**Hand-over after the visit: CNC plasma cutting gantry with two torches**

The buyer is a start-up that equips small steel fabricators. Two of its customers are waiting, and the first machine must be cutting in their hall within four months. After that they expect 20 a year. Works cost may reach €30,000, without torches, plasma sources, control cabinet or tables.

**What it works with**
- Tables 850 mm high and 3,000 mm wide outside, with a cutting bed of 6,400 x 2,600 mm. Either torch must reach all of it.
- Plate up to 50 mm thick, with 80 mm of free height above it.
- Two 200 A torches with 45 mm barrels, 412 and 267 mm long. Allow 8 kg a torch with its holder and leads.
- The cabinet supplies 230 V for motors and 24 V for controls.

**What it must do**
- Travel at 25 m/min and accelerate at 2 m/s².
- Hold contours within 0.5 mm.
- Survive a torch hitting a tipped-up part, and stop.
- Have an emergency stop on both sides, to ISO 13850.

**Where it stands**
- A bay of 9 x 5 m, including everything that overhangs at the ends of travel.
- Fork trucks load from the right. Nothing fixed on that side may stand above 1,000 mm.
- The floor is up to 10 mm out of level. The hall runs from 5 to 35 °C, with steel dust and spatter.
- It travels on one trailer: no piece over 5 m, and 1,200 kg for the machine.

**Our side**
We are a sheet-metal and welding shop with light machining. We can't mill or grind long guideways, and our tumbler takes pieces up to 300 mm. There is no time or money for casting patterns.

---

### What the bed and the fork truck fix

Both torches must cover 2,600 mm, so the cross travel is the bed plus the distance between the torches. They hang 250 mm apart. A travel of 2,870 mm leaves 2,620 mm that both reach. Long travel is 6,635 mm on 7,500 mm rails.

The rails stand 3,600 mm apart. With 400 mm floor plates, 3,200 mm stays free for the 3,000 mm tables.

Loading from the right decides the rail heights. The right rail's top is at 860 mm, about level with the table. The left rail could match it, but the left carriage is the one that holds the bridge square. At 1,110 mm the bridge's centre is 383 mm above the left shafts, against 633 mm on the right. The shorter lever is worth the taller pedestals.

### Straight running without a machined bed

Profile rail guides would need long, accurately machined seats, which we can't make and the cost aim won't carry. Instead, hardened 10 mm shafts are pressed into slit aluminium strips in the slots of 90 mm wide aluminium profiles. Grooved 42 mm track rollers run on them, four to a carriage. Those on one side sit on eccentrics that take out the play, and oiled felts wipe the shafts.

The strips need an extrusion die, but a machine uses over 37 m of them. Each rail is two 3,750 mm lengths that meet over the middle pedestal. The shafts are joined 450 mm from there. The longest piece is a 4,200 mm shaft, so the trailer is no problem.

Five pedestals a side stand on levelling studs. The M12 studs under the rail leave about 13 mm for raising it and more for lowering.

### A bridge that may grow and skew

The bridge is a heavy 90 x 180 mm aluminium profile, estimated at 13.1 kg/m and 1,820 cm⁴. The same section in steel would weigh 7.85/2.7, or 2.9 times as much, and all of it has to be accelerated. Over 3,535 mm between seats, a tool carriage of an estimated 65 kg at midspan bends it FL³/48EI = 0.46 mm. Its own weight adds 0.21 mm and the 12 kg rack 0.06 mm. Together that is just over 0.7 mm, with shafts, troughs and leads still to be added.

Bolting both ends rigidly would jam the rollers when the gauge is out. The left foot is therefore fixed, by four M12 bolts and two dowels, with set screws for squaring. The right foot slides on PTFE, and its pin's bearing turns and floats 3 mm either way in a slot. A 15 K change moves it 3,535 x 23e-6 x 15 = 1.2 mm, which leaves 1.8 mm for gauge error.

### Three equal drives

One motor with a cross shaft would have to link racks at two heights across 3.6 m. Two servos kept in step are simpler, and the same unit drives the cross axis.

The moving gantry is estimated at 340 kg, so 2 m/s² takes 680 N. A 400 W servo with a 10:1 gearbox on a 20 mm pitch radius gives 1.27 x 10 x 0.95 / 0.02 = 603 N, or 1,206 N from two. A pair of 200 W motors would give 608 N and need their short-time peak for every start. At 30 m/min the motor turns at 2,390 rpm, within its 3,000.

Backlash would spoil corners. Each gearbox hangs in a sprung cradle that pulls the pinion into the rack with 705 N. At the 1,800 N peak the teeth push back with 1,800 x tan 20° = 655 N. A stop limits the cradle to 1 mm, so the teeth cannot jump.

If one side stalls, the controller trips at 2 mm of skew. Even if the bridge were as stiff sideways as upright, that is only 3EI/L³ x 2 mm = 170 N at its far end.

At 500 mm/s the gantry carries ½ x 340 x 0.5² = 43 J. Two 48 J dampers meet it at each end, which leaves room for drives that still push.

### Lifters, and a torch that gets hit

Each lifter has a 16 x 5 ball screw and two 16 mm rods in ball bushings. A 200 W servo gives 0.64 x 2π x 0.9 / 0.005 = 724 N against 80 N of payload. The screw would run down under load, so this motor has a brake.

A rigid clamp would pass a collision into the rods. Each torch instead sits on a steel ring with three balls in cone seats, held by six magnets of 40 N. The ring tips about two balls, 22.5 mm off centre, so the magnets hold 240 x 0.0225 = 5.4 N m. At the first nozzle, 200 mm below, that is 27 N. The ring then tips over its own rim and lets go at some 50 N, and two switches in series halt the axes.

### Making twenty a year

The end carriages are laser-cut, folded and welded steel: 12 mm decks, 4 mm walls and bolted 2 mm covers. Castings would need patterns. Lifter and drive blocks are milled from aluminium, because their bores must line up. Feet, saddles and the plain head plates stay under 300 mm so that they can be tumbled; larger blanks are brushed or chamfered.

Motors, gearboxes, rollers, racks, ball screws, dampers, chains and sensors are bought.

### Leads, dust and wiring

A steel energy chain runs in a trough outside the left rail, away from the fork truck. A second chain runs behind the bridge. Separators and hoses keep the torch leads apart from the motor cables. The right side's cables pass through the hollow bridge, so that side needs no chain. Folded guards close in the pinions.

### Building and servicing it

Pedestals are set first, then the rails are lowered on and levelled. The carriages roll on from the rail ends, followed by their drives. The bridge arrives with its tool carriage fitted, is set down and squared. Stops, panels, covers and chains come last. A cover lifts off at each drive, and a hatch opens the left rear rollers and terminals.

### Check against the brief

- **Bed:** met. Length is 6,635 mm. Width is 2,604 mm after stopping 8 mm short of each buffer, only 4 mm spare, and the tables must stand 47 mm right of centre.
- **Height:** met. Between its limit switches the lower-set torch rises to 999 mm, 99 mm above a 50 mm plate. The second torch comes down to 842 mm, only 8 mm below the table top.
- **Torches:** met. The clamps are bored 45 mm, and the drives have ample force for 8 kg.
- **Supply:** met, with 230 V servos and 24 V controls.
- **Speed:** met, 30 m/min.
- **Acceleration:** 3.5 m/s² by the estimated mass; to be tested.
- **Contours within 0.5 mm:** to be tested. The pinion preload exceeds the teeth's push-back at peak thrust by only 50 N. That is 7% of it, so the springs' load tolerance must be worked out before release, and stronger springs fitted if it is wider.
- **Collision:** to be tested, with the magnets' real pull.
- **Emergency stops:** a button on each side, on two channels. Both panel faces are painted in the yellow of the covers, because dark ones would lack the yellow background that ISO 13850 asks for. The full circuit is to be tested with the cabinet.
- **Bay:** met, 8.11 x 4.15 m with overhang.
- **Right side:** met, 902 mm at the rear stop.
- **Floor:** met by the 13 mm of lift.
- **Temperature:** to be tested. The 3 mm float covers the bridge. From 20 down to 5 °C the aluminium rails shrink 7,500 x 11.5e-6 x 15 = 1.3 mm more than their steel shafts. A play of 1 mm between the end plates would be 0.3 mm too little, so the shafts have 2 mm, which leaves 0.7 mm in the cold.
- **Dust and spatter:** to be tested. The shafts lie open between felts and need regular oiling.
- **Trailer:** longest piece met at 4.2 m. Mass is estimated at 1,030 kg, to be weighed.
- **Cost and four months:** not costed or scheduled. Standard profiles, one drive design used three times and folded steel serve both. The strips' extrusion die burdens both: its price and delivery have to go into a full costing against €30,000 and a schedule before anything is released.

One more trade-off: the roller bolts clamp aluminium wiper caps, so they may be tightened to 50 N m only. Whether that clamps the overhung rollers firmly enough isn't shown; the joint needs a calculation with the roller loads, and steel hubs in the caps if it falls short.

design.py (build123d, millimetres) builds the pieces and their assembly, and ends with product, the parts list, where each made piece names the folder of its shop programs. Its other words: bodies: what moves as one, the first standing still; joins: how the copies of a body hold; joints: a tree, each at 0 in the pose drawn; stops: copies that meet at the end of a range; couples: gears, screws, belts and cables; springs: their two ends; cables: drawn only; order: each copy with the way it comes from, and how far; show: about six seconds of the product at work; stands: false if it is held, hung or bolted down; mounted: what a wall, door or bench holds; yearly: how many are made in a year; spec: the ratings, loads, sizes and flows of such a product; drives: what moves each axis; tools: tool points with their payload. Part 1 of 5:

FILE: design.py
"""CNC plasma cutting gantry with two torch lifters.

x runs along the bridge, y along the rails, z up. The pieces of a rail or an end carriage have their origin on the
middle of the rail's top, with +x outward; those of the tool carriage on the bridge's centre line; those of a lifter
on its ball screw, level with the underside of the lower guide block.
"""
import math
from itertools import pairwise

from build123d import *


# ---------------------------------------------------------------- layout
GAUGE, RAIL_LENGTH = 3600, 7500
RIGHT_TOP, LEFT_TOP = 860, 1110
GANTRY_Y = 2565
BRIDGE_Y, BRIDGE_Z = 2485, 1470
BRIDGE_ENDS = (-1880, 1800)
BRIDGE_LENGTH = BRIDGE_ENDS[1] - BRIDGE_ENDS[0]
CARRIAGE_X = 465
X_RANGE, Y_RANGE = (-2140, 4495), (-1995, 875)  # buffer to buffer; both torches cover a bed of 6,400 x 2,600
Z_RANGE = (-215, 5)  # stroke 220, for tables 850 high
SECOND_HEAD_DROP = 25

# ---------------------------------------------------------------- slotted profile, 45 series with 10 mm slots
PROFILE, DEEP_PROFILE, GRID = 90, 180, 45
FACE = PROFILE / 2
SLOT_LIP = 5
SLOT = [(5, 0), (5, -SLOT_LIP), (10, -SLOT_LIP), (10, -10), (6, -14)]
CAVITY_ARM = [(13.5, 30), (9.5, 34), (9.5, 41)]
CORE_D, CORNER_VOID = 10.2, 7
HEAVY_FLANGE = 14  # the top and bottom walls of the bridge's heavy section
SHAFT_SLOT, RACK_SLOT = -GRID / 2, -1.5 * GRID
END_PLATE_T, END_PLATE_TOP = 8, 114

# ---------------------------------------------------------------- pedestals
PEDESTALS, PEDESTAL_PITCH = 5, 1800
PEDESTAL_Y = [(k - (PEDESTALS - 1) / 2) * PEDESTAL_PITCH for k in range(PEDESTALS)]
FLOOR_PLATE, FLOOR_T, ANCHOR_PITCH = 400, 12, 330
FOOT, FOOT_T, FOOT_Z, FOOT_STUDS = 270, 12, 42, 220
COLUMN, COLUMN_WALL = 160, 4
HEAD, HEAD_T, HEAD_STUDS = (180, 240), 10, (130, 200)
FIXTURE_HOLES = [(x, 0) for x in (-60, 60)]  # hold a plate while its edges are broken; under the foot or the saddle
SADDLE, SADDLE_T, SADDLE_GAP, SADDLE_SCREWS = (170, 240), 12, 65, (GRID, 120)

# ---------------------------------------------------------------- guides
SHAFT_D, SHAFT_OUT = 10, 7
SHAFT_PLAY, SHAFT_GRIP, HOLDER_SLIT = 0.5, 0.06, (3, 7)  # play at the end plates; how much closer a holder's jaws are than the shaft
SLOT_PLAY, HOLDER_FLARE = 0.3, 0.6  # of a holder, between and under the slot's lips; the flare at its neck's root
HOLDER_JAW = 1  # how far a holder's jaws reach past the shaft's centre; they spring back once it is in
HOLDER_LENGTH, BRIDGE_SHAFT_LENGTH = RAIL_LENGTH / 3 - SHAFT_PLAY, BRIDGE_LENGTH - 2 * SHAFT_PLAY
SHAFT_JOINT, SHAFT_DOWEL, SHAFT_CHAMFER = 450, (5, 20), 0.2  # the joint, from the rail's middle: no two rollers cross one at once
SHAFT_LENGTHS = [RAIL_LENGTH / 2 - 2 * SHAFT_PLAY + way * SHAFT_JOINT for way in (1, -1)]  # twice the play: at 5 degrees the rails shrink 1.3 more than their shafts
ROLLER_D, ROLLER_W, ROLLER_RING, ROLLER_REACH = 42, 19, 20, 24
ROLLER_X = FACE + SHAFT_OUT + ROLLER_REACH
ROLLER_Z = DEEP_PROFILE / 2 + SHAFT_OUT + ROLLER_REACH
WIPER_CAP, CAP_T, WIPER, WIPER_T, WIPER_Y, WIPER_SQUEEZE = ((-24, 18), 62), 3, ((8, 22), 16), 5, 26, 0.3
SPIGOT_D, SPIGOT_LENGTH, SPACER_D, SPACER_BORE, ECCENTRIC = 18, 11, 24, 12.2, 1
STRIP_W, STRIP_T, STRIP_LENGTH, STRIP_PITCH = 100, 5, 2470, 282
STRIP_SCREWS = [(k - 4) * STRIP_PITCH for k in range(9)]
TYPE_PLATE, TYPE_PLATE_AT = (18, 78, 1), (23, -3430)
SLOT_BAR, SLOT_BARS_Y = (16, 6, 610), STRIP_SCREWS[1::3]
CAM, CAM_SCREWS, RAIL_SWITCH = (50, 20, 6), 28, 70
# At 500 mm/s, with the drives still pushing, the gantry brings 59 J to two dampers of 48 J, and the tool carriage 17 J to one of 29 J.
X_STOP, X_STOP_SEAT, X_BUFFER, X_BUFFER_Z = (80, 40, 42), 22, (34, 30), 24
X_STOP_Y = RAIL_LENGTH / 2 - X_STOP[1]
SIDE_STOP, SIDE_STOP_BOLTS, SIDE_BUFFER_OUT = (66, 30, 34), (28, 52), 22
Y_STOP, Y_STOP_BOLTS, Y_BUFFER, SMALL_BUFFER = (120, 30, 45), (30, 107), (28, 26), (15, 20)

# ---------------------------------------------------------------- rack drive, the same for X1, X2 and Y
MODULE, PINION_TEETH, PRESSURE_ANGLE, BACKLASH, GEAR_RATIO = 2, 20, 20, 0.04, 10
PITCH = math.pi * MODULE
PINION_R = MODULE * PINION_TEETH / 2
RACK_SIZE, RACK_TEETH = 24, 160
RACK_LENGTH = RACK_TEETH * PITCH
RACK_SCREW_PITCH, RACK_SCREW_X, RACK_HOLE, RACK_SEAT = RACK_LENGTH / 8, 8, 7, 7  # the catalogue rack's eight holes, ISO 273 coarse for M6
X_RACKS, Y_RACKS, Y_RACK_MIDDLE = 7, 3, -92
CARRIER_LEG, CARRIER_LEDGE, CARRIER_W = 8, 10, 24
RACK_BACK, RACK_Z = FACE + CARRIER_LEG, -76
PINION_X = RACK_BACK + RACK_SIZE - MODULE + PINION_R
PINION_Z, PINION_FACE, PINION_LENGTH, PINION_HUB = RACK_Z + 1, 22, 29, 32
OUTPUT_D, OUTPUT_SHOULDER, KEY, KEYWAY_TO = 16, 8, 5, 10.3
GEARBOX_D, GEARBOX_LENGTH, GEARBOX_PILOT, GEARBOX_PCD = 70, 95, 52, 62
GEARBOX_Z = PINION_Z + PINION_LENGTH + OUTPUT_SHOULDER  # the teeth sit on the output shaft, 18 from its shoulder
MOTOR_SIZE, MOTOR_LENGTH, MOTOR_FLANGE, MOTOR_PILOT, MOTOR_PCD, MOTOR_SHAFT = 60, 112, 8, 50, 70, (14, 30)
CRADLE_X, CRADLE_Y, CRADLE_Z, CRADLE_SLOT, CRADLE_WALL, CRADLE_SEAT, CRADLE_CORNER = (60, 134), 85, (-10, 30), 74, 12, 5.5, 3
CRADLE_BOTTOM, CRADLE_WELL = GEARBOX_Z - CRADLE_WALL, CRADLE_SLOT / 2 + CRADLE_WALL
PRELOAD_D, PRELOAD_Y, PRELOAD_Z, PRELOAD_TRAVEL = 12, 65, 19, 1  # the travel ends before the teeth can jump
PRELOAD_SHAFT, PRELOAD_THREAD = (-12, 151), 34
CLAMP_Y, CLAMP_SLIT = 78, 2
BRACKET_X, BRACKET_W, BRACKET_EAR, BRACKET_Z, BRACKET_SCREWS = (37, 151), 48, 16, (8, 33), 32
BUSH = (14, 15)
SPRING_WIRE, SPRING_D, SPRING_COILS, SPRING_FITTED, SPRING_FREE = 3, 19, 6, 32, 42.5
GUARD_X, GUARD_Y, GUARD_Z = (80, 137), 53, -85
DECK_Z, DECK_T, DECK_NOTCH = 45, 12, (52, 38)
DECK_TOP = DECK_Z + DECK_T

# ---------------------------------------------------------------- end carriages
SKIN_T, FRAME_T = 2, 4
INNER_X, DECK_W, SKIRT_X, SKIRT_Z, SKIRT_LIP = -114, 104, 80, -80, 170
TAB_W, TAB_Z = 94, -82
STRIKER, SIDE_STRIKER, SIDE_STRIKER_T = (60, 20, 36), (80, 30, 130), 20
RIGHT_OUTER, RIGHT_HALF, RIGHT_HEIGHT = 172, 155, 510
RIGHT_ROLLERS, RIGHT_STRIKERS = (-335, 335), (-140,)
COLUMN_FLANGE, TOP_PLATE_T = 130, 15
FRONT_SCREWS, REAR_SCREWS = [(-85, z) for z in (139, 243, 446)], [(115, z) for z in (139, 446)]
HOOD_END, HOOD_H, HOOD_NOTCH = 370, 102, (59, 12)
HOOD_SCREWS = (200, 300)
BOX_X, BOX_TOP = 50, 708
BOX_SCREWS, BOX_FEET = [(65, z) for z in (538, 673)], [(70, y) for y in (-110, 110)]
LEFT_OUTER, LEFT_ENDS, LEFT_BOTTOM, LEFT_LIP = 190, (-725, 355), 3, 26
LEFT_ROLLERS, LEFT_DECK_END, LEFT_STRIKERS, LEFT_TAB_Y = (-380, 315), -510, (-340, 200), -275
BULKHEADS, PAD_X, PAD_T = (-100, 124), (-104, 178), 12
HATCH, HATCH_LID, HATCH_SCREWS = ((-94, 100), (-410, -170)), ((-104, 170), (-432, -66)), [(x, y) for x in (-85, 155) for y in (-422, -150)]
KEY_HOLE, SOCKET_HOLE = 15, 34  # in the left carriage's top, over the drive's screws and the front rollers' nuts
LIP_SCREWS, DECK_EDGE_SCREWS = (-680, -350, -20, 310), (-100, 100)
LEFT_SIDE_END, LEFT_SIDE_TOP = -130, 135  # where the fixed side ends and the cover begins
TOWER_TOP, TOWER_REAR, TOWER_SCREWS, TOWER_FOOT_SCREWS = 475, -35, (-70, 150), (60, 160)
BRIDGE_FOOT_T, BRIDGE_FOOT_W, BRIDGE_FOOT_Y = 15, 100, (-7, 105)
BRIDGE_BACK_T, GUSSET_T, BRIDGE_SCREWS = 12, 8, 64
BRIDGE_SEATS, PIVOT_Y, PIVOT_D, PIVOT_BEARING = (-1785, 1750), 20, 17, (35, 10)
PIVOT_FLOAT, SLIDE_T, PIVOT_WASHER = 3, 3, (19, 44, 8)
FIXED_FOOT_W, FIXED_SCREWS, FIXED_GUSSETS, TONGUE = 186, 150, 74, (-190, 48)
FIXED_FOOT_BOLTS, FIXED_FOOT_HOLE = [(x, 82) for x in (70, 0, -85, -170)], 17
FOOT_DOWEL, FOOT_DOWELS, SQUARING_WINDOW, SQUARING_SCREW = (16, 30), [(62, 12), (-130, 76)], 22, 20
SEAT_Z = BRIDGE_Z - DEEP_PROFILE / 2 - BRIDGE_FOOT_T
RIGHT_SEAT, LEFT_SEAT = SEAT_Z - SLIDE_T - RIGHT_TOP, SEAT_Z - LEFT_TOP
DISC_SPRING = (31.5, 16.3, 1.25, 1.75)  # DIN 2093 B31.5, 2.15 high when free: outside, bore, thickness, height as fitted
TERMINAL_SCREWS = 170
LUG_T, LUG_REACH, LUG_D = 1.2, 22, 8
LEFT_EARTHS, TOWER_EARTH, RIGHT_EARTH, BRIDGE_EARTH = [(40, y) for y in (-250, -220, -190)], (50, 200), (156, 20), (-1850, 1.5 * GRID)
CARRIAGE_EARTHS, HOLDER_EARTHS = [(108, 150), (-20, 5), (20, 5)], [(-20, -125), (32, -70)]
RAIL_EARTH, FLOOR_EARTH = RAIL_LENGTH / 2 - 70, (-170, 0)

# ---------------------------------------------------------------- operator panels; x down the face, z out of it
PANEL_W, PANEL_LENGTH, PANEL_DEPTH, PANEL_BEVEL, PANEL_TILT = 220, 360, 76, 36, 30
PANEL_X, PANEL_TOP, PANEL_LIP, PANEL_FACE_T = 50, 1368, 24, 3
PANEL_BOLTS, PANEL_CABLE, PANEL_ROOT_T = [(140, -52), (190, -52)], (168, -34), 6
CABLE_BUSH = (9, 14, 40)
PANEL_FACE_SCREWS = [(x, y) for x in (15, PANEL_W - 15) for y in (-160, 0, 160)]
ARM_X, ARM_T, ARM_Z = (-112, 125), 30, (-223, -133)
STOP_BUTTON_AT = (45, -125)
KEYPAD, KEYPADS_AT = (130, 136), [(132, -76), (132, 76)]
PANEL_BUS, PANEL_STOP, PANEL_KEYS = (-35.5, 0), (35.5, 0), 45  # sockets on the board
PANEL_BOARD, HEAD_BOARD, BOARD_T, BOARD_MARGIN, STANDOFF = (90, 110), (170, 90), 1.6, 5, 10

# ---------------------------------------------------------------- tool carriage
PLATE_X, PLATE_Y, PLATE_Z = 140, (-68, -53), (-160, 545)
Y_ROLLERS = (-107, 107)
Y_DRIVE_Z = DEEP_PROFILE / 2 + GRID
Y_DECK_T, Y_DECK_X, Y_DECK_REAR, Y_DECK_SCREWS = 15, 135, 227, (-115, -45, 45, 115)
TOOL_HOOD_BOTTOM, TOOL_HOOD_TOP, TOOL_HOOD_SCREWS, TOOL_HOOD_REAR_SCREWS = 106, 522, (140, 330, 505), (-100, 100)
TOOL_HOOD_LIP = 30
HOSE_HOLES = [(-80, 10, 30), (-25, 25, 22), (20, 20, 22), (75, 25, 30)]
SWITCH_GROMMET, HEAD_BOARD_AT = (-30, 215), (0, 355)
HEAD_BOX, HEAD_BOX_WALL, HEAD_BOX_FEET, HEAD_BOX_POSTS, GLAND, GLAND_Z = (200, 110, 55), 3, (182, 50), (188, 98), (15, 15), 42
HEAD_BOARD_PROPS = [(-33, -38), (33, -38), (3, 29)]  # posts under the sockets
AIR_VALVE, AIR_VALVE_AT, AIR_VALVE_SCREWS, AIR_PORTS = (20, 64, 26), (118, 355), 48, 20
HEAD_INPUTS, HEAD_BUS, HEAD_LOOMS, HEAD_AIR = [(22 * k - 66, -38) for k in range(6)], (62, -29), [(25, 29), (-20, 29)], (-60, 38)  # sockets on the board

# ---------------------------------------------------------------- lifters
LIFTERS_X, LIFTER_Z = (-30, 85), -230
BASE_X, BASE_Y, BASE_H = 53, (55, 71), 565
BASE_MOUNTS = [(x, z) for x in (-40, 40) for z in (80, 470)]
BLOCK_X, BLOCK_SCREWS = 35, 44
REGISTER, REGISTER_PLAY = 2, 0.06  # one groove in the base lines up all four blocks
GUIDE_BLOCK_H, GUIDE_BLOCKS_Z = 40, (0, 148)
HEAD_BLOCK_Z, MOTOR_BLOCK_Z, BLOCK_FRONT = (473, 498), (545, 565), -35
ROD_D, ROD_Y, ROD_LENGTH, ROD_SEAT, ROD_CHAMFER = 16, 35, 500, 10, 0.8
BUSHING, SCRAPER = (28, 37), (22, 3)  # LM16UU; scraper seal 16x22x3
KEEPER, KEEPER_SCREWS = (34, 104), [(12, -17), (-12, 17)]
CROSSHEAD_Z, CROSSHEAD_Y, CROSSHEAD_BUFFER = (423, 448), 50, (25, 27)
SCREW_D, SCREW_LEAD, NUT_BODY, NUT_PCD, NUT_FLANGE = 16, 5, 28, 38, 10  # SFU1605
THRUST_BEARING, STEADY_BEARING, RETAINER_T, RETAINER_PCD = (12, 28, 8), (10, 26, 8), 4, 44
THRUST_PROUD, STEADY_FLOAT = 0.3, 0.5  # the retainer clamps the thrust bearings; the steady bearing floats
COUPLING_Z, COUPLING = 516, (30, 35)
SWITCH, SWITCH_SCREWS, SWITCH_PACKER, LIFTER_SWITCHES = (15, 32, 12), 20, 15, (218, 443)
LIFTER_CABLE = (-44, 505)
COVER_FRONT, COVER_TOP, COVER_SCREWS = -65, 615, (260, 535)
TORCH_Y, TORCHES_X, TORCH_D = -150, (47, 182), 45
HOLDER_TOP, HOLDER_T, HOLDER_DEEP = CROSSHEAD_Z[0] + 2 * ROD_SEAT - ROD_LENGTH, 35, 60
HOLDER_HOLE, HOLDER_POCKET, HOLDER_FLOOR, BREAKAWAY_BORE = 74, 104, 10, 68  # room for a struck torch to swing
HOLDER_X, HOLDER_Y, RING_SENSOR_AT = (-36, 107), (-210, -47), (-22, -174)
HOLDER_STEP, HOLDER_SHOULDER = -90, 82
SHIELD_X, SHIELD_Y, SHIELD_H, SHIELD_WING, SHIELD_T = (-100, 102), -74, 300, -140, 5
SHIELD_FLANGE, SHIELD_SCREWS = (-34, 80), [(x, -57) for x in (-22, 23, 68)]
TIE_MOUNT, TIE_MOUNTS = (20, 12, 5), [(-39, 84), (39, 54)]
RING_BOW, EARTH_BOW, HALT_BOW = (-150, -15, 90), (-120, 45, 110), (54, -55, 100)  # slack that lets the first torch tip: from its axis and its holder's top
PROBE_PCD, PROBE_ANGLES, PROBE_PARKED = 150, (150, 330), 20  # parked above the nozzle
PROBE_BORE, PROBE_STROKE, PROBE_BARREL, PROBE_PISTON, PROBE_ROD = 10, 25, (16, 50), (6, 18), 5
BREAKAWAY_D, BREAKAWAY_PCD, BREAKAWAY_H, BREAKAWAY_GAP, RING_T, RING_BORE = 110, 90, 20, 0.4, 12, 50
BALL_D, BALL_BORE, BALL_SINK, MAGNET, MAGNET_GAP, COLLISION_GAP = 10, 9.95, 6, (16, 4.5), 0.5, 1
TORCH_CLAMP_D, TORCH_CLAMP_H, TORCH_CLAMP_EAR, TORCH_CLAMP_SCREW, TORCH_CLAMP_PCD = 76, 20, (48, 26), 39, 62
TORCH_TIPS, TORCH_LENGTHS, TORCH_CAPS = (-236, -193), (412, 267), ((44, 110), (55, 78))
LEAD_BLOCK, TORCH_COLLAR = (82, 80), (56, 210, 20)  # where the second torch takes its lead: out from its axis, up from its barrel; its depth collar

# ---------------------------------------------------------------- energy chains and troughs
CHAIN_W, CHAIN_H, CHAIN_R, CHAIN_LOOP = 140, 50, 150, 8
CHAIN_SEPARATORS = (-30, 1, 22, 35, 48)
CHAIN_PITCH = 2 * CHAIN_R * math.sin(math.pi / 2 / CHAIN_LOOP)
X_LINKS, Y_LINKS = (21, 39), (8, 18)  # links in the lower and the upper run
CHAIN_START, CHAIN_SCREW, CHAIN_SCREWS, CHAIN_FLOOR = 380, 30, 40, 5
TROUGH_LENGTH, TROUGH_END, TROUGH_W, TROUGH_H, TROUGH_HOLES = PEDESTAL_PITCH, 300, CHAIN_W + 10, 30, (25, 1400, PEDESTAL_PITCH - 25)
X_CHAIN_X, EAR_W = 275, 120
Y_CHAIN_Y, DUCT_Y, Y_TROUGH_Z = 193, 365, -24
TROUGH_BRACKET_W, TROUGH_BRACKET_T, TROUGH_BRACKET_SCREWS = 80, 10, 40
CHAIN_ARM, CHAIN_ARM_X, CHAIN_ARM_SCREWS = (60, 10), (40, 325), (56, 88)
CHAIN_ARM_Y = GANTRY_Y - RAIL_LENGTH / 2 - CHAIN_START + (X_LINKS[1] - X_LINKS[0]) * CHAIN_PITCH + CHAIN_SCREW
CHAIN_SEAT_Z = Y_TROUGH_Z + SKIN_T + 2 * CHAIN_R
CHAIN_SEAT_X = (Y_LINKS[1] - Y_LINKS[0]) * CHAIN_PITCH - CHAIN_START - CARRIAGE_X + CHAIN_SCREW
CHAIN_SEAT_W, CHAIN_SEAT_FEET = 62, [(-95, Y_CHAIN_Y + y) for y in (-18, 18)]

# ---------------------------------------------------------------- threads and fasteners
COARSE = {3: 0.5, 4: 0.7, 5: 0.8, 6: 1, 8: 1.25, 10: 1.5, 12: 1.75, 16: 2}
CLEARANCE = {3: 3.4, 4: 4.5, 5: 5.5, 6: 6.6, 8: 9, 10: 11, 12: 14, 16: 18}
CLINCH = (5.4, 0.9, 7.9, 2)  # M4 self-clinching nut: shank and its length, body and its height
COUNTERBORE = {5: 9.5, 6: 11, 8: 15}
CAP_HEAD = {3: 5.5, 4: 7, 5: 8.5, 6: 10, 8: 13, 12: 18}
BUTTON_HEAD = {3: 5.7, 4: 7.6, 5: 9.5, 6: 10.5}
HEXAGON = {6: (10, 5.2, 4), 8: (13, 6.8, 5.3), 10: (16, 8.4, 6.4), 12: (18, 10.8, 7.5), 16: (24, 14.8, 10)}  # flats, nut, head
WASHER, THICK_WASHER = {10: (10.5, 20, 2), 16: (17, 30, 3)}, (13, 30, 6)

X, Y, Z = Vector(1, 0, 0), Vector(0, 1, 0), Vector(0, 0, 1)
CUT = Mode.SUBTRACT
UPWARD, DOWNWARD = (Align.CENTER, Align.CENTER, Align.MIN), (Align.CENTER, Align.CENTER, Align.MAX)


# ================================================================ features, for use inside BuildPart
def pair(size):
    return -size / 2, size / 2


def corners(a, b, z=0, x=0, y=0):
    return [(x + u, y + v, z) for u in pair(a) for v in pair(b)]


def circle(d, angles, z=0, x=0, y=0):
    return [(x + d / 2 * math.cos(math.radians(a)), y + d / 2 * math.sin(math.radians(a)), z) for a in angles]


DIAGONALS, THIRDS = (45, 135, 225, 315), (90, 210, 330)


def facing(way, points, along=None):
    """Places whose z axis is way."""
    return [Location(Plane(p, x_dir=along, z_dir=way)) for p in points]


def across_x(x):
    return Plane.YZ.offset(x)


def across_y(y):
    return Plane.XZ.offset(-y)


def level(z):
    return Plane.XY.offset(z)


def slab(xs, ys, zs, mode=Mode.ADD):
    with Locations(tuple(sum(span) / 2 for span in (xs, ys, zs))):
        Box(*(abs(b - a) for a, b in (xs, ys, zs)), mode=mode)


def boss(way, points, d, height):
    with Locations(*facing(way, points)):
        Cylinder(d / 2, height, align=UPWARD)


def hole(way, points, d, depth):
    """Holes into the face that looks along way."""
    with Locations(*facing(way, points)):
        Cylinder(d / 2, depth, align=DOWNWARD, mode=CUT)


def blind_thread(way, points, m, depth):
    """A tapped hole, with the core drilled three pitches deeper."""
    hole(way, points, m, depth)
    hole(way, points, round(m - COARSE[m] + 0.01, 1), depth + 3 * COARSE[m])


def counterbored(way, points, m, depth, seat):
    hole(way, points, CLEARANCE[m], depth)
    hole(way, points, COUNTERBORE[m], seat)


def countersunk(way, points, d, depth, head):
    hole(way, points, d, depth)
    with Locations(*facing(way, points)):
        Cone(d / 2, head / 2, (head - d) / 2, align=DOWNWARD, mode=CUT)


def outline(plane, points):
    """A sketch through points (u, v) or (u, v, corner radius)."""
    with BuildSketch(plane) as sketch:
        Polygon(*[p[:2] for p in points], align=None)
        for u, v, radius in (p for p in points if len(p) == 3 and p[2]):
            fillet(sketch.vertices().sort_by_distance((u, v))[0], radius)
    return sketch.sketch


def rounded(plane, us, vs, radius):
    return outline(plane, [(us[0], vs[0], radius), (us[1], vs[0], radius), (us[1], vs[1], radius), (us[0], vs[1], radius)])


def mirrored(half):
    """A whole outline from its right half."""
    return [*half, *((-u, *rest) for u, *rest in reversed(half))]


def folded(plane, points, t, radius=None):
    """The section of a folded sheet. points follow one face; the metal lies to their left."""
    radius, face = radius or t, [Vector(p) for p in points]
    ways = [(b - a).normalized() for a, b in pairwise(face)]
    lefts = [Z.cross(w) for w in ways]
    back = [p + (m + n) * (t / (1 + m.dot(n))) for p, m, n in zip(face, lefts[:1] + lefts, lefts + lefts[-1:])]
    outer = [a.cross(b).Z > 0 for a, b in pairwise(ways)]
    radii = [0, *(radius + t * o for o in outer), 0, 0, *(radius + t * (not o) for o in reversed(outer)), 0]
    return outline(plane, [(p.X, p.Y, r) for p, r in zip(face + back[::-1], radii)])


def lathe(points):
    """A half section (radius, z), to be revolved about Z."""
    return outline(Plane.XZ, points)


def hexagon(flats, z=0):
    with BuildSketch(level(z)) as sketch:
        RegularPolygon(flats / 2, 6, major_radius=False)
    return sketch.sketch


# ================================================================ pedestals
def make_floor_plate():
    with BuildPart() as plate:
        extrude(rounded(level(0), pair(FLOOR_PLATE), pair(FLOOR_PLATE), 25), FLOOR_T, dir=Z)
        hole(Z, corners(ANCHOR_PITCH, ANCHOR_PITCH, FLOOR_T), CLEARANCE[16], FLOOR_T)  # for M16 floor anchors
        hole(Z, corners(FOOT_STUDS, FOOT_STUDS, FLOOR_T), 16, FLOOR_T)
        hole(Z, [(*FLOOR_EARTH, FLOOR_T)], 6, FLOOR_T)  # for the site's earth
        hole(Z, [(x, y, FLOOR_T) for x, y in FIXTURE_HOLES], CLEARANCE[5], FLOOR_T)
    return plate.part


def make_foot_plate():
    with BuildPart() as plate:
        extrude(rounded(level(0), pair(FOOT), pair(FOOT), 22), FOOT_T, dir=Z)
        hole(Z, corners(FOOT_STUDS, FOOT_STUDS, FOOT_T), CLEARANCE[16], FOOT_T)
        hole(Z, [(0, 0, FOOT_T)], 30, FOOT_T)  # vents the column
    return plate.part


def column_length(rail_top, rail_height):
    return rail_top - rail_height - SADDLE_T - SADDLE_GAP - HEAD_T - FOOT_Z - FOOT_T


def column(length):
    with BuildPart() as tube:
        with BuildSketch():
            RectangleRounded(COLUMN, COLUMN, 2 * COLUMN_WALL)
            RectangleRounded(COLUMN - 2 * COLUMN_WALL, COLUMN - 2 * COLUMN_WALL, COLUMN_WALL, mode=CUT)
        extrude(amount=length)
    return tube.part


def make_short_column():
    return column(column_length(RIGHT_TOP, PROFILE))


def make_tall_column():
    return column(column_length(LEFT_TOP, DEEP_PROFILE))


def make_head_plate():
    with BuildPart() as plate:
        extrude(rounded(level(0), pair(HEAD[0]), pair(HEAD[1]), 16), HEAD_T, dir=Z)
        hole(Z, corners(*HEAD_STUDS, HEAD_T), CLEARANCE[12], HEAD_T)
    return plate.part


def make_trough_head_plate():
    """A head plate with an ear that carries the X chain's trough"""
    x, y, ear, tip = HEAD[0] / 2, HEAD[1] / 2, EAR_W / 2, X_CHAIN_X + TROUGH_W / 2
    with BuildPart() as plate:
        extrude(outline(level(0), [(-x, -y, 16), (x, -y, 16), (x, -ear, 16), (tip, -ear, 16), (tip, ear, 16), (x, ear, 16), (x, y, 16), (-x, y, 16)]), HEAD_T, dir=Z)
        hole(Z, corners(*HEAD_STUDS, HEAD_T), CLEARANCE[12], HEAD_T)
        hole(Z, corners(CHAIN_SCREWS, 2 * TROUGH_HOLES[0], HEAD_T, X_CHAIN_X), 5, HEAD_T)
        hole(Z, [(x, y, HEAD_T) for x, y in FIXTURE_HOLES], CLEARANCE[5], HEAD_T)
    return plate.part


def make_saddle():
    with BuildPart() as plate:
        extrude(rounded(level(0), pair(SADDLE[0]), pair(SADDLE[1]), 16), SADDLE_T, dir=Z)
        hole(Z, corners(*HEAD_STUDS, SADDLE_T), 12, SADDLE_T)
        hole(Z, corners(*SADDLE_SCREWS, SADDLE_T), CLEARANCE[8], SADDLE_T)
    return plate.part


# ================================================================ rails and bridge
def slotted_section(height, heavy=False):
    """The extrusion's section, centred: slots all round, a screw core behind each pair, one cavity. The heavy one has thick flanges and solid corners."""
    rows = height // GRID
    cells = [(0, (k - (rows - 2) / 2) * GRID) for k in range(rows - 1)]
    with BuildSketch(Plane.XZ) as section:
        RectangleRounded(PROFILE, height, 4)
        for turn, count, reach in ((0, 2, height / 2), (180, 2, height / 2), (90, rows, FACE), (270, rows, FACE)):
            with Locations(Rot(0, 0, turn)), Locations((0, reach)), GridLocations(GRID, 0, count, 1):
                Polygon(*mirrored(SLOT)[::-1], align=None, mode=CUT)
        with Locations(*cells), PolarLocations(0, 4):
            Polygon(*mirrored([(CAVITY_ARM[0][0], 0), *CAVITY_ARM]), align=None, mode=CUT)
        if heavy:
            with GridLocations(0, height - HEAVY_FLANGE, 1, 2):
                Rectangle(GRID - 2 * SLOT[2][0], HEAVY_FLANGE)
        else:
            with GridLocations(PROFILE - 13, height - 13, 2, 2):
                Rectangle(CORNER_VOID, CORNER_VOID, mode=CUT)
        fillet([v for v in section.vertices() if min(FACE - abs(v.X), height / 2 - abs(v.Y)) > 1 or min(FACE - abs(v.X), 5) + min(height / 2 - abs(v.Y), 5) > 4.5], 0.8)
        with GridLocations(GRID, GRID, 2, rows):
            Circle(CORE_D / 2, mode=CUT)
    return section.sketch


def rail(height):
    """Half a rail, centred on its axis; the end plate goes on its -y end."""
    with BuildPart() as profile:
        extrude(slotted_section(height), RAIL_LENGTH / 4, both=True)
        hole(-Y, [(x, -RAIL_LENGTH / 4, (height - GRID) / 2) for x in pair(GRID)], 12, 25)
    return profile.part


def make_right_rail():
    return rail(PROFILE)


def make_left_rail():
    return rail(DEEP_PROFILE)


BRIDGE_CORES = [(x, z) for x in pair(GRID) for z in pair(3 * GRID)]


def make_bridge():
    with BuildPart() as profile:
        extrude(slotted_section(DEEP_PROFILE, heavy=True), BRIDGE_LENGTH / 2, both=True)
        for side in (-1, 1):
            hole(Y * side, [(x, side * BRIDGE_LENGTH / 2, z) for x, z in BRIDGE_CORES], 12, 25)
    return profile.part


def shaft_holder(length):
    """A slit clamping strip that slides in under a slot's lips; the shaft is pressed between its jaws. The rollers' preload keeps it seated
    on the profile's face, z = 0, where the flare of its neck centres it in the slot's mouth."""
    neck, hook, (slit, root) = SLOT[0][0] - SLOT_PLAY / 2, -SLOT_LIP - SLOT_PLAY, HOLDER_SLIT
    half = [(9.5, -9.3), (9.5, hook), (neck, hook), (neck, -HOLDER_FLARE), (neck + HOLDER_FLARE, 0), (8, 0), (8, SHAFT_OUT), (8 - HOLDER_JAW, SHAFT_OUT + HOLDER_JAW)]
    with BuildPart() as holder:
        with BuildSketch(Plane.XZ):
            Polygon(*mirrored(half), align=None)
            with Locations((0, SHAFT_OUT)):
                Circle((SHAFT_D - SHAFT_GRIP) / 2, mode=CUT)
            SlotOverall(2 * root, slit, rotation=90, mode=CUT)
        extrude(amount=length / 2, both=True)
    return holder.part


def make_rail_shaft_holder():
    return shaft_holder(HOLDER_LENGTH)


def make_bridge_shaft_holder():
    return shaft_holder(BRIDGE_SHAFT_LENGTH)


def jointed_shaft(length):
    """Runs along +y from its dowelled end."""
    d, depth = SHAFT_DOWEL[0], SHAFT_DOWEL[1] / 2 + 1
    with BuildPart() as shaft:
        boss(Y, [(0, 0, 0)], SHAFT_D, length)
        chamfer(shaft.edges().filter_by(GeomType.CIRCLE), SHAFT_CHAMFER)
        hole(-Y, [(0, 0, 0)], d, depth)
        with Locations(*facing(Y, [(0, depth, 0)])):
            Cone(d / 2, 0, 0.3 * d, align=UPWARD, mode=CUT)
    return shaft.part


def make_rail_shaft():
    return jointed_shaft(SHAFT_LENGTHS[0])


def make_short_rail_shaft():
    return jointed_shaft(SHAFT_LENGTHS[1])


def make_bridge_shaft():
    with BuildPart() as shaft:
        boss(Y, [(0, -BRIDGE_SHAFT_LENGTH / 2, 0)], SHAFT_D, BRIDGE_SHAFT_LENGTH)
    return shaft.part


def make_cover_strip():
    with BuildPart() as strip:
        slab(pair(STRIP_W), pair(STRIP_LENGTH), (0, STRIP_T))
        countersunk(Z, [(x, y, STRIP_T) for x in pair(GRID) for y in STRIP_SCREWS], CLEARANCE[6], STRIP_T, 2.24 * 6)
    return strip.part


def make_type_plate():
    with BuildPart() as plate:
        extrude(rounded(level(0), pair(TYPE_PLATE[0]), pair(TYPE_PLATE[1]), 2), TYPE_PLATE[2], dir=Z)
    return plate.part


def make_slot_bar():
    """Takes three screws of a cover strip, and floats along its slot to meet them"""
    width, thickness, length = SLOT_BAR
    with BuildPart() as bar:
        slab(pair(width), pair(length), (-thickness, 0))
        hole(Z, [(0, y, 0) for y in (-STRIP_PITCH, 0, STRIP_PITCH)], 6, thickness)
    return bar.part


def spread(length, step):
    """Evenly stepped places on a centred length, half a step in from each end."""
    count = round(length / step)
    return [(k - (count - 1) / 2) * step for k in range(count)]


def rack_carrier(length):
    """An angle with a ledge for the racks, in the rail's frame."""
    bottom = RACK_Z - CARRIER_LEDGE
    with BuildPart() as carrier:
        extrude(outline(Plane.XZ, [(FACE, bottom, 1), (FACE + CARRIER_W, bottom, 1), (FACE + CARRIER_W, RACK_Z, 1), (RACK_BACK, RACK_Z, 0.5),
                                   (RACK_BACK, RACK_Z + RACK_SIZE, 1), (FACE, RACK_Z + RACK_SIZE, 1)]), length / 2, both=True)
        countersunk(X, [(RACK_BACK, y, RACK_SLOT) for y in spread(length, RACK_LENGTH / 2)], CLEARANCE[6], CARRIER_LEG, 2.24 * 6)
        hole(Z, [(RACK_BACK + RACK_SCREW_X, y, RACK_Z) for y in spread(length, RACK_SCREW_PITCH)], 6, CARRIER_LEDGE)
    return carrier.part


def make_rail_rack_carrier():
    return rack_carrier(X_RACKS * RACK_LENGTH / 2)


def make_bridge_rack_carrier():
    return rack_carrier(Y_RACKS * RACK_LENGTH)


def rail_end_plate(height):
    """It widens at the top to keep the guide shafts in."""
    with BuildPart() as plate:
        extrude(outline(Plane.XZ, mirrored([(FACE, -height, 5), (FACE, -52, 8), (END_PLATE_TOP / 2, -30, 8), (END_PLATE_TOP / 2, 0, 10)])), END_PLATE_T, dir=-Y)
        hole(Y, [(x, 0, SHAFT_SLOT) for x in pair(GRID)], 13, END_PLATE_T)
    return plate.part


def make_right_end_plate():
    return rail_end_plate(PROFILE)


def make_left_end_plate():
    return rail_end_plate(DEEP_PROFILE)


def make_bridge_end_plate():
    with BuildPart() as plate:
        extrude(rounded(Plane.XZ, pair(PROFILE), pair(DEEP_PROFILE + 2 * SHAFT_OUT + SHAFT_D), 5), END_PLATE_T, dir=-Y)
        hole(Y, [(x, 0, z) for x, z in BRIDGE_CORES], 13, END_PLATE_T)
        hole(Y, [(0, 0, 0)], 26, END_PLATE_T)  # for the cables inside the bridge
    return plate.part


def make_switch_cam():
    with BuildPart() as cam:
        slab(pair(CAM[0]), pair(CAM[1]), (0, CAM[2]))
        countersunk(Z, [(x, 0, CAM[2]) for x in pair(CAM_SCREWS)], CLEARANCE[6], CAM[2], 2.24 * 6)
    return cam.part


def make_rail_stop():
    """The buffer screws into the face at y = 0."""
    width, length, height = X_STOP
    with BuildPart() as block:
        extrude(rounded(level(0), pair(width), (0, length), 4), height, dir=Z)
        counterbored(Z, [(x, length / 2, height) for x in pair(GRID)], 8, height, height - X_STOP_SEAT)
        blind_thread(-Y, [(0, 0, X_BUFFER_Z)], 6, 14)
    return block.part


def slot_stop(size, bolts, buffer_out):
    """A block on one slot; the buffer screws into the end at x = 0."""
    length, thickness, height = size
    with BuildPart() as block:
        extrude(rounded(level(0), (0, length), pair(height), 3), thickness, dir=Z)
        hole(Z, [(x, 0, thickness) for x in bolts], CLEARANCE[8], thickness)
        blind_thread(-X, [(0, 0, buffer_out)], 6, 14)
    return block.part


def make_bridge_stop():
    return slot_stop(Y_STOP, Y_STOP_BOLTS, Y_STOP[1] / 2)


def make_side_stop():
    """On a rail's inner side, at each end that has no stop on top"""
    return slot_stop(SIDE_STOP, SIDE_STOP_BOLTS, SIDE_BUFFER_OUT)


# ================================================================ track roller spacers
SPACER_NOSE = ROLLER_W / 2 + CAP_T
X_SPACER = DECK_Z - SHAFT_SLOT - SPACER_NOSE
Y_SPACER = -PLATE_Y[1] - GRID / 2 - SPACER_NOSE


def spacer_section(length, body):
    """The nose at z = 0 clamps the wiper cap's hub on the roller's inner ring; the spigot enters the plate."""
    nose, spigot, top = ROLLER_RING / 2 - 1, SPIGOT_D / 2 - 0.02, length + SPIGOT_LENGTH
    return [(0, 0), (nose, 0), (nose, 2), (body / 2, 5), (body / 2, length), (spigot, length), (spigot, top - 0.5), (spigot - 0.5, top), (0, top)]


def spacer(length):
    with BuildPart() as part:
        revolve(lathe(spacer_section(length, SPACER_D)), Axis.Z)
        hole(-Z, [(0, 0, 0)], SPACER_BORE, length + SPIGOT_LENGTH)
    return part.part


def eccentric(length):
    """Turned by its hexagon, it sets the roller against its shaft."""
    with BuildPart() as part:
        extrude(hexagon(SPACER_D), length + SPIGOT_LENGTH)
        revolve(lathe(spacer_section(length, SPACER_D + 4)), Axis.Z, mode=Mode.INTERSECT)
        hole(-Z, [(ECCENTRIC, 0, 0)], SPACER_BORE, length + SPIGOT_LENGTH)
    return part.part


def make_long_spacer():
    return spacer(X_SPACER)


def make_short_spacer():
    return spacer(Y_SPACER)


def make_long_eccentric():
    return eccentric(X_SPACER)


def make_short_eccentric():
    return eccentric(Y_SPACER)


# ================================================================ sprung rack drive
BRACKET_HOLES = [(x, y) for x in (BRACKET_X[0] + BRACKET_EAR / 2, BRACKET_X[1] - BRACKET_EAR / 2) for y in pair(BRACKET_SCREWS)]
DRIVE_HOLES = [(x, y + side * PRELOAD_Y) for x, y in BRACKET_HOLES for side in (-1, 1)]


def make_cradle():
    """Carries the gearbox in a well, just over the rack; its slit ends clamp the two preload shafts."""
    bottom, top = CRADLE_Z
    with BuildPart() as cradle:
        extrude(rounded(level(CRADLE_BOTTOM), CRADLE_X, pair(2 * CRADLE_Y), CRADLE_CORNER), top - CRADLE_BOTTOM, dir=Z)
        slab(CRADLE_X, pair(CRADLE_SLOT), (GEARBOX_Z, top), CUT)
        hole(Z, [(PINION_X, 0, GEARBOX_Z)], GEARBOX_PILOT, CRADLE_SEAT)
        hole(Z, [(PINION_X, 0, GEARBOX_Z)], PINION_HUB + 4, CRADLE_WALL)
        counterbored(-Z, circle(GEARBOX_PCD, DIAGONALS, CRADLE_BOTTOM, PINION_X), 5, CRADLE_WALL, CRADLE_SEAT)
        for side in (-1, 1):
            slab(CRADLE_X, (side * CRADLE_WELL, side * CRADLE_Y), (CRADLE_BOTTOM, bottom), CUT)
            hole(X, [(CRADLE_X[1], side * PRELOAD_Y, PRELOAD_Z)], PRELOAD_D, CRADLE_X[1] - CRADLE_X[0])
            slab(CRADLE_X, (side * PRELOAD_Y, side * CRADLE_Y), (PRELOAD_Z - CLAMP_SLIT / 2, PRELOAD_Z + CLAMP_SLIT / 2), CUT)
            hole(-Z, [(PINION_X, side * CLAMP_Y, bottom)], CLEARANCE[5], PRELOAD_Z - bottom)
            hole(Z, [(PINION_X, side * CLAMP_Y, top)], 5, top - PRELOAD_Z)
    return cradle.part


def make_guide_bracket():
    """A fork under the deck, with a bush in each ear."""
    with BuildPart() as bracket:
        extrude(rounded(level(BRACKET_Z[0]), BRACKET_X, pair(BRACKET_W), 2), DECK_Z - BRACKET_Z[0], dir=Z)
        slab((BRACKET_X[0] + BRACKET_EAR, BRACKET_X[1] - BRACKET_EAR), pair(BRACKET_W), BRACKET_Z, CUT)
        hole(X, [(BRACKET_X[1], 0, PRELOAD_Z)], BUSH[0], BRACKET_X[1] - BRACKET_X[0])
        blind_thread(Z, [(x, y, DECK_Z) for x, y in BRACKET_HOLES], 6, 16)
    return bracket.part


def preload_shaft_section():
    """M10 from z = 0 to its relief; the plain part runs in the bushes."""
    length, r = PRELOAD_SHAFT[1] - PRELOAD_SHAFT[0], (PRELOAD_D - 0.04) / 2
    return [(0, 0), (4, 0), (5, 1), (5, PRELOAD_THREAD - 3), (3.9, PRELOAD_THREAD - 3), (3.9, PRELOAD_THREAD), (r - 0.5, PRELOAD_THREAD), (r, PRELOAD_THREAD + 0.5),
            (r, length - 0.5), (r - 0.5, length), (0, length)]


def make_preload_shaft():
    with BuildPart() as shaft:
        revolve(lathe(preload_shaft_section()), Axis.Z)
    return shaft.part


def make_preload_spring():
    """33.6 N/mm, so each pair pulls with 705 N; at peak thrust the teeth push back with 655 N."""
    with BuildPart() as spring:
        boss(Z, [(0, 0, 0)], SPRING_D, SPRING_FITTED)
        hole(-Z, [(0, 0, 0)], SPRING_D - 2 * SPRING_WIRE, SPRING_FITTED)
    return spring.part


def tooth_gap():
    """The gap between two involute teeth, centred half a pitch from +x."""
    base, root, tip = PINION_R * math.cos(math.radians(PRESSURE_ANGLE)), PINION_R - 1.25 * MODULE, PINION_R + MODULE + 0.2
    involute = lambda r: math.tan(math.acos(base / r)) - math.acos(base / r)
    half = lambda r: (PITCH / 2 + BACKLASH) / 2 / PINION_R - involute(PINION_R) + involute(r)
    point = lambda r, angle: (r * math.cos(angle), r * math.sin(angle))
    flank = [point(r, half(r)) for r in (base + (tip - base) * (k / 6) ** 2 for k in range(7))]
    foot = [flank[0], point(root + 0.5, half(base)), point(root, half(base) - 0.025)]
    with BuildSketch() as gap:
        with BuildLine():
            Spline(*flank)
            Polyline(*foot, (root, 0))
            Line(flank[-1], (tip, 0))
            mirror(about=Plane.XZ)
        make_face()
    return gap.sketch.rotate(Axis.Z, 180 / PINION_TEETH)


def pinion_section():
    tip, hub = PINION_R + MODULE, PINION_HUB / 2
    return [(0, 0), (tip - 0.8, 0), (tip, 0.8), (tip, PINION_FACE - 0.8), (tip - 0.8, PINION_FACE), (hub, PINION_FACE), (hub, PINION_LENGTH - 0.5),
            (hub - 0.5, PINION_LENGTH), (0, PINION_LENGTH)]


def make_pinion():
    gap = tooth_gap()
    with BuildPart() as pinion:
        revolve(lathe(pinion_section()), Axis.Z)
        hole(-Z, [(0, 0, 0)], OUTPUT_D, PINION_LENGTH)
        slab((0, KEYWAY_TO), pair(KEY), (0, PINION_LENGTH), CUT)  # DIN 6885 keyway
        with BuildSketch():
            with PolarLocations(0, PINION_TEETH):
                add(gap)
        extrude(amount=PINION_FACE, mode=CUT)
    return pinion.part


def make_pinion_guard():
    """A pan under the cradle, open only toward the rack."""
    (front, rear), top, bend = GUARD_X, CRADLE_Z[0], 2 * SKIN_T + 1
    hat = [(CRADLE_Y + 3, top - SKIN_T), (GUARD_Y, top - SKIN_T), (GUARD_Y, GUARD_Z)]
    with BuildPart() as guard:
        extrude(folded(across_x(front), mirrored(hat)[::-1], SKIN_T), rear - front - bend, dir=X)
        extrude(folded(Plane.XZ, [(front, GUARD_Z), (rear, GUARD_Z), (rear, GEARBOX_Z)], SKIN_T), GUARD_Y - bend, both=True)
        hole(Z, [(PINION_X, y, top) for y in pair(2 * CLAMP_Y)], CLEARANCE[5], SKIN_T)
    return guard.part


PINION_WASHER = (21, 3)


def make_pinion_washer():
    with BuildPart() as washer:
        boss(Z, [(0, 0, 0)], *PINION_WASHER)
        hole(-Z, [(0, 0, 0)], CLEARANCE[5], PINION_WASHER[1])
    return washer.part


# ================================================================ both end carriages
def roller_holes(ys):
    return [(x, y, DECK_TOP) for x in pair(2 * ROLLER_X) for y in ys]


def drive_notch(reach):
    """Corners of the notch in a deck's outer edge through which the drive slides in, going toward +y."""
    x, y = DECK_NOTCH
    return [(reach, -y, 3), (x, -y, 4), (x, y, 4), (reach, y, 3)]


def make_striker():
    """Backs the right carriage's rear hood where the buffer on the rail's top meets it"""
    with BuildPart() as block:
        slab(pair(STRIKER[0]), pair(STRIKER[1]), (-STRIKER[2], 0))
    return block.part


def make_side_striker():
    """Hangs from the deck beside the rail; its edge at y = 0 meets the side stop's buffer"""
    root, tip, drop = SIDE_STRIKER
    with BuildPart() as plate:
        extrude(outline(Plane.YZ, [(0, 0), (0, -drop, 3), (tip, -drop, 6), (root, 0)]), SIDE_STRIKER_T / 2, both=True)
    return plate.part


def make_wiper():
    """An oil-soaked felt, notched to press on the guide shaft; x runs from the roller's axis"""
    with BuildPart() as felt:
        slab(WIPER[0], pair(WIPER[1]), pair(WIPER_T))
        hole(Z, [(ROLLER_REACH, 0, WIPER_T / 2)], SHAFT_D - 2 * WIPER_SQUEEZE, WIPER_T)
    return felt.part


def on_panel(x, z):
    """A point of the tilted panel's section, across from the rail's middle and up from the panel's top edge."""
    tilt = math.radians(PANEL_TILT)
    return PANEL_X + x * math.sin(tilt) + z * math.cos(tilt), z * math.sin(tilt) - x * math.cos(tilt)


def panel_holes(way, y, top, depth):
    """The two bolt holes and the cable hole that run from a panel into its carriage."""
    for points, d in ((PANEL_BOLTS, CLEARANCE[8]), ([PANEL_CABLE], CABLE_BUSH[1])):
        hole(way, [(u, y, top + v) for u, v in (on_panel(*p) for p in points)], d, depth)


def bridge_foot():
    return rounded(level(0), pair(BRIDGE_FOOT_W), BRIDGE_FOOT_Y, 6)

def make_fixed_foot():
    """Turns on one dowel. Two set screws in its tongue bear on the other and set the bridge square, 0.5 degrees either way; then four M12 clamp it"""
    x, (front, rear), (tip, neck), (pivot, window) = FIXED_FOOT_W / 2, BRIDGE_FOOT_Y, TONGUE, FOOT_DOWELS
    with BuildPart() as foot:
        extrude(outline(level(0), [(x, front, 6), (x, rear, 6), (tip, rear, 6), (tip, neck, 6), (-x, neck), (-x, front, 6)]), BRIDGE_FOOT_T, dir=Z)
        hole(-Z, [(*p, 0) for p in FIXED_FOOT_BOLTS], FIXED_FOOT_HOLE, BRIDGE_FOOT_T)
        hole(-Z, [(*pivot, 0)], FOOT_DOWEL[0], BRIDGE_FOOT_T)
        hole(-Z, [(*window, 0)], SQUARING_WINDOW, BRIDGE_FOOT_T)
        hole(Y, [(window[0], rear, BRIDGE_FOOT_T / 2)], 10, rear - neck)
    return foot.part


PIVOT_HEAD, PIVOT_SEAT, PIVOT_PLAIN, PIVOT_LENGTH, PIVOT_LEAD_IN = 21, 42, 51, 76, 0.5


def make_pivot_foot():
    with BuildPart() as foot:
        extrude(bridge_foot(), BRIDGE_FOOT_T, dir=Z)
        countersunk(Z, [(0, PIVOT_Y, BRIDGE_FOOT_T)], PIVOT_D, BRIDGE_FOOT_T, PIVOT_HEAD + 5)  # leaves a weld groove round the pin's head
    return foot.part


def pivot_pin_section():
    """Countersunk head down from z = 0, a k5 seat for the bearing, a plain shank that guides the disc springs, a relief, and M16."""
    r = PIVOT_D / 2 + 0.006
    return [(0, -PIVOT_LENGTH), (6.7, -PIVOT_LENGTH), (8, 1.3 - PIVOT_LENGTH), (8, -PIVOT_PLAIN - 4), (6.5, -PIVOT_PLAIN - 4), (6.5, -PIVOT_PLAIN),
            (8 - PIVOT_LEAD_IN, -PIVOT_PLAIN), (8, PIVOT_LEAD_IN - PIVOT_PLAIN), (8, -PIVOT_SEAT), (r, PIVOT_LEAD_IN - PIVOT_SEAT),
            (r, -4.5), (PIVOT_HEAD / 2, -2.5), (PIVOT_HEAD / 2, -0.2), (0, -0.2)]


def make_pivot_pin():
    with BuildPart() as pin:
        revolve(lathe(pivot_pin_section()), Axis.Z)
    return pin.part


def make_slide_pad():
    """Lies under the pivot foot"""
    with BuildPart() as pad:
        extrude(bridge_foot(), SLIDE_T, dir=Z)
        hole(-Z, [(0, PIVOT_Y, 0)], PIVOT_D + 1, SLIDE_T)
    return pad.part


def make_slide_washer():
    """Lies under the right top plate"""
    with BuildPart() as washer:
        boss(Z, [(0, 0, 0)], PIVOT_WASHER[1], SLIDE_T)
        hole(-Z, [(0, 0, 0)], PIVOT_D + 1, SLIDE_T)
    return washer.part


def back_holes(pitch):
    return [(x, DEEP_PROFILE / 2 + z) for x in pair(pitch) for z in spread(DEEP_PROFILE, GRID)]


def bracket_back(width, pitch):
    with BuildPart() as plate:
        extrude(outline(Plane.XZ, mirrored([(width / 2, 0), (width / 2, DEEP_PROFILE - 5, 8)])), BRIDGE_BACK_T, dir=Y)
        hole(-Y, [(x, 0, z) for x, z in back_holes(pitch)], CLEARANCE[8], BRIDGE_BACK_T)
    return plate.part


def make_bracket_back():
    return bracket_back(BRIDGE_FOOT_W, BRIDGE_SCREWS)


def make_wide_bracket_back():
    return bracket_back(FIXED_FOOT_W, FIXED_SCREWS)


def make_bracket_gusset():
    reach = BRIDGE_FOOT_Y[1] - FACE - BRIDGE_BACK_T - 6
    with BuildPart() as plate:
        extrude(outline(Plane.YZ, [(10, 0), (reach, 0), (reach, 15), (10, 160), (0, 160), (0, 10)]), GUSSET_T / 2, both=True)
    return plate.part


# ================================================================ right carriage
RIGHT_FRAME = RIGHT_HALF - SKIN_T
COVER_PLAY = 1.5  # beyond the column the deck and the top plate taper: they lead the cover on, and clear its bends
RIGHT_NOSE = RIGHT_FRAME - COVER_PLAY
PIVOT_AT = (BRIDGE_SEATS[1] - GAUGE / 2, BRIDGE_Y + PIVOT_Y - GANTRY_Y)
RIGHT_CABLE_HOLE, SWITCH_CABLE = (120, -70), (-85, 65)


def make_right_deck():
    inner, end, reach = INNER_X + FRAME_T, HOOD_END - SKIN_T, BRACKET_X[1] + 9
    with BuildPart() as deck:
        extrude(outline(level(DECK_Z), [(-DECK_W, -end, 4), (DECK_W, -end, 4), (DECK_W, -RIGHT_FRAME), (COLUMN_FLANGE, -RIGHT_FRAME), (reach, -RIGHT_NOSE, 4),
                                        *drive_notch(reach), (reach, RIGHT_NOSE, 4), (COLUMN_FLANGE, RIGHT_FRAME), (DECK_W, RIGHT_FRAME),
                                        (DECK_W, end, 4), (-DECK_W, end, 4), (-DECK_W, RIGHT_FRAME), (inner, RIGHT_FRAME), (inner, -RIGHT_FRAME), (-DECK_W, -RIGHT_FRAME)]), DECK_T, dir=Z)
        hole(Z, roller_holes(RIGHT_ROLLERS), SPIGOT_D, DECK_T)
        hole(Z, [(x, y, DECK_TOP) for x, y in DRIVE_HOLES], CLEARANCE[6], DECK_T)
        hole(Z, [(*SWITCH_CABLE, DECK_TOP)], 13, DECK_T)
        for side in (-1, 1):
            blind_thread(X * side, [(side * DECK_W, way * y, DECK_Z + DECK_T / 2) for y in HOOD_SCREWS for way in (-1, 1)], 4, 8)
    return deck.part


def switch_tab(y, top):
    """A wall runs on down beside the rail and holds the limit switch."""
    extrude(outline(across_x(INNER_X), [(y - TAB_W / 2, top), (y - TAB_W / 2, TAB_Z, 4), (y + TAB_W / 2, TAB_Z, 4), (y + TAB_W / 2, top)]), FRAME_T, dir=X)
    hole(-X, [(INNER_X, y, RACK_SLOT)], 12.5, FRAME_T)


def make_right_column():
    """A channel that opens outward"""
    with BuildPart() as channel:
        extrude(folded(level(DECK_TOP), [(COLUMN_FLANGE, RIGHT_FRAME), (INNER_X, RIGHT_FRAME), (INNER_X, -RIGHT_FRAME), (COLUMN_FLANGE, -RIGHT_FRAME)], FRAME_T),
                RIGHT_SEAT - TOP_PLATE_T - DECK_TOP, dir=Z)
        slab((INNER_X, INNER_X + FRAME_T), pair(2 * RIGHT_FRAME - 40), (LEFT_BOTTOM, DECK_TOP))
        switch_tab(0, LEFT_BOTTOM)
        hole(-Y, [(x, -RIGHT_FRAME, z) for x, z in FRONT_SCREWS], 4, FRAME_T)
        hole(Y, [(x, RIGHT_FRAME, z) for x, z in REAR_SCREWS], 4, FRAME_T)
        panel_holes(-Y, -RIGHT_FRAME, PANEL_TOP - RIGHT_TOP, FRAME_T)
    return channel.part


PIVOT_SLOT = (PIVOT_BEARING[0] + 0.05, PIVOT_BEARING[1] + 1)


def make_right_top_plate():
    """The pivot's 6003 bearing rolls across in a slot, which takes up the gauge's error and the bridge's growth"""
    reach = RIGHT_OUTER - 4
    with BuildPart() as plate:
        extrude(outline(level(RIGHT_SEAT), [(INNER_X, -RIGHT_FRAME, 8), (COLUMN_FLANGE, -RIGHT_FRAME), (reach, -RIGHT_NOSE, 8),
                                            (reach, RIGHT_NOSE, 8), (COLUMN_FLANGE, RIGHT_FRAME), (INNER_X, RIGHT_FRAME, 8)]), TOP_PLATE_T, dir=-Z)
        for width, depth in (PIVOT_SLOT, (PIVOT_D + 3, TOP_PLATE_T)):
            with BuildSketch(level(RIGHT_SEAT)), Locations(PIVOT_AT):
                SlotCenterToCenter(2 * PIVOT_FLOAT, width)
            extrude(amount=-depth, mode=CUT)
        hole(Z, [(*RIGHT_EARTH, RIGHT_SEAT)], 6, TOP_PLATE_T)
        hole(Z, [(*RIGHT_CABLE_HOLE, RIGHT_SEAT)], 50, TOP_PLATE_T)
        hole(Z, [(x, y, RIGHT_SEAT) for x, y in BOX_FEET], 5, TOP_PLATE_T)
    return plate.part


def make_right_cover():
    """Front, outer side and part of the rear in one; it slides off outward, past the panel's arm."""
    arm = PANEL_TOP - RIGHT_TOP
    with BuildPart() as cover:
        extrude(folded(level(SKIRT_Z), [(INNER_X, -RIGHT_HALF), (RIGHT_OUTER, -RIGHT_HALF), (RIGHT_OUTER, RIGHT_HALF), (SKIRT_X, RIGHT_HALF)], SKIN_T), RIGHT_HEIGHT - SKIRT_Z, dir=Z)
        slab((INNER_X, SKIRT_X), pair(2 * RIGHT_HALF), (SKIRT_Z, DECK_Z), CUT)
        slab((INNER_X, ARM_X[1] + 1), (-RIGHT_HALF, 0), (arm + ARM_Z[0] - 1, arm + ARM_Z[1] + 1), CUT)
        slab((INNER_X, DECK_W + 1), pair(2 * RIGHT_HALF), (DECK_Z - 5, DECK_TOP + 5), CUT)
        hole(-Y, [(x, -RIGHT_HALF, z) for x, z in FRONT_SCREWS], CLEARANCE[4], SKIN_T)
        hole(Y, [(x, RIGHT_HALF, z) for x, z in REAR_SCREWS], CLEARANCE[4], SKIN_T)
    return cover.part


def make_roller_hood():
    """The low box over a pair of rollers."""
    x, bend = DECK_W + SKIN_T, 2 * SKIN_T
    with BuildPart() as hood:
        extrude(folded(across_y(RIGHT_HALF), [(x, 0), (x, HOOD_H), (-x, HOOD_H), (-x, 0)], SKIN_T), HOOD_END - bend - 1 - RIGHT_HALF, dir=Y)
        extrude(folded(across_x(0), [(HOOD_END, 0), (HOOD_END, HOOD_H), (RIGHT_HALF, HOOD_H)], SKIN_T), x - bend - 1, both=True)
        slab(pair(2 * x), (HOOD_END - SKIN_T, HOOD_END), (0, HOOD_H - bend - 1))
        for side in (-1, 1):
            slab((side * DECK_W, side * x), (RIGHT_HALF, HOOD_END - SKIN_T - 0.5), (0, HOOD_H - bend - 1))
            hole(X * side, [(side * x, y, DECK_Z + DECK_T / 2) for y in HOOD_SCREWS], CLEARANCE[4], SKIN_T)
        slab(pair(2 * HOOD_NOTCH[0]), (HOOD_END - SKIN_T, HOOD_END), (0, HOOD_NOTCH[1]), CUT)
    return hood.part


BOX_TERMINALS = (0, 660)  # leaves room for the wires above and below
BOX_GROMMET = (BRIDGE_Y - GANTRY_Y, BRIDGE_Z - RIGHT_TOP)


def make_box_wall():
    """The inner wall of the terminal box on the right carriage."""
    t, reach = FRAME_T, BOX_X + 30
    bottom, top = RIGHT_SEAT + 2 * t + 1, BOX_TOP - 2 * SKIN_T - 1
    with BuildPart() as wall:
        extrude(folded(level(bottom), [(reach, RIGHT_FRAME), (BOX_X, RIGHT_FRAME), (BOX_X, -RIGHT_FRAME), (reach, -RIGHT_FRAME)], t), top - bottom, dir=Z)
        extrude(folded(Plane.XZ, [(BOX_X, top), (BOX_X, RIGHT_SEAT), (reach, RIGHT_SEAT)], t), RIGHT_FRAME - 2 * t - 2, both=True)
        hole(-Z, [(x, y, RIGHT_SEAT) for x, y in BOX_FEET], CLEARANCE[5], t)
        hole(-X, [(BOX_X, *BOX_GROMMET)], 30, t)
        hole(-X, [(BOX_X, BOX_TERMINALS[0] + y, BOX_TERMINALS[1]) for y in pair(TERMINAL_SCREWS)], 4, t)
        for side in (-1, 1):
            hole(Y * side, [(x, side * RIGHT_FRAME, z) for x, z in BOX_SCREWS], 4, t)
    return wall.part
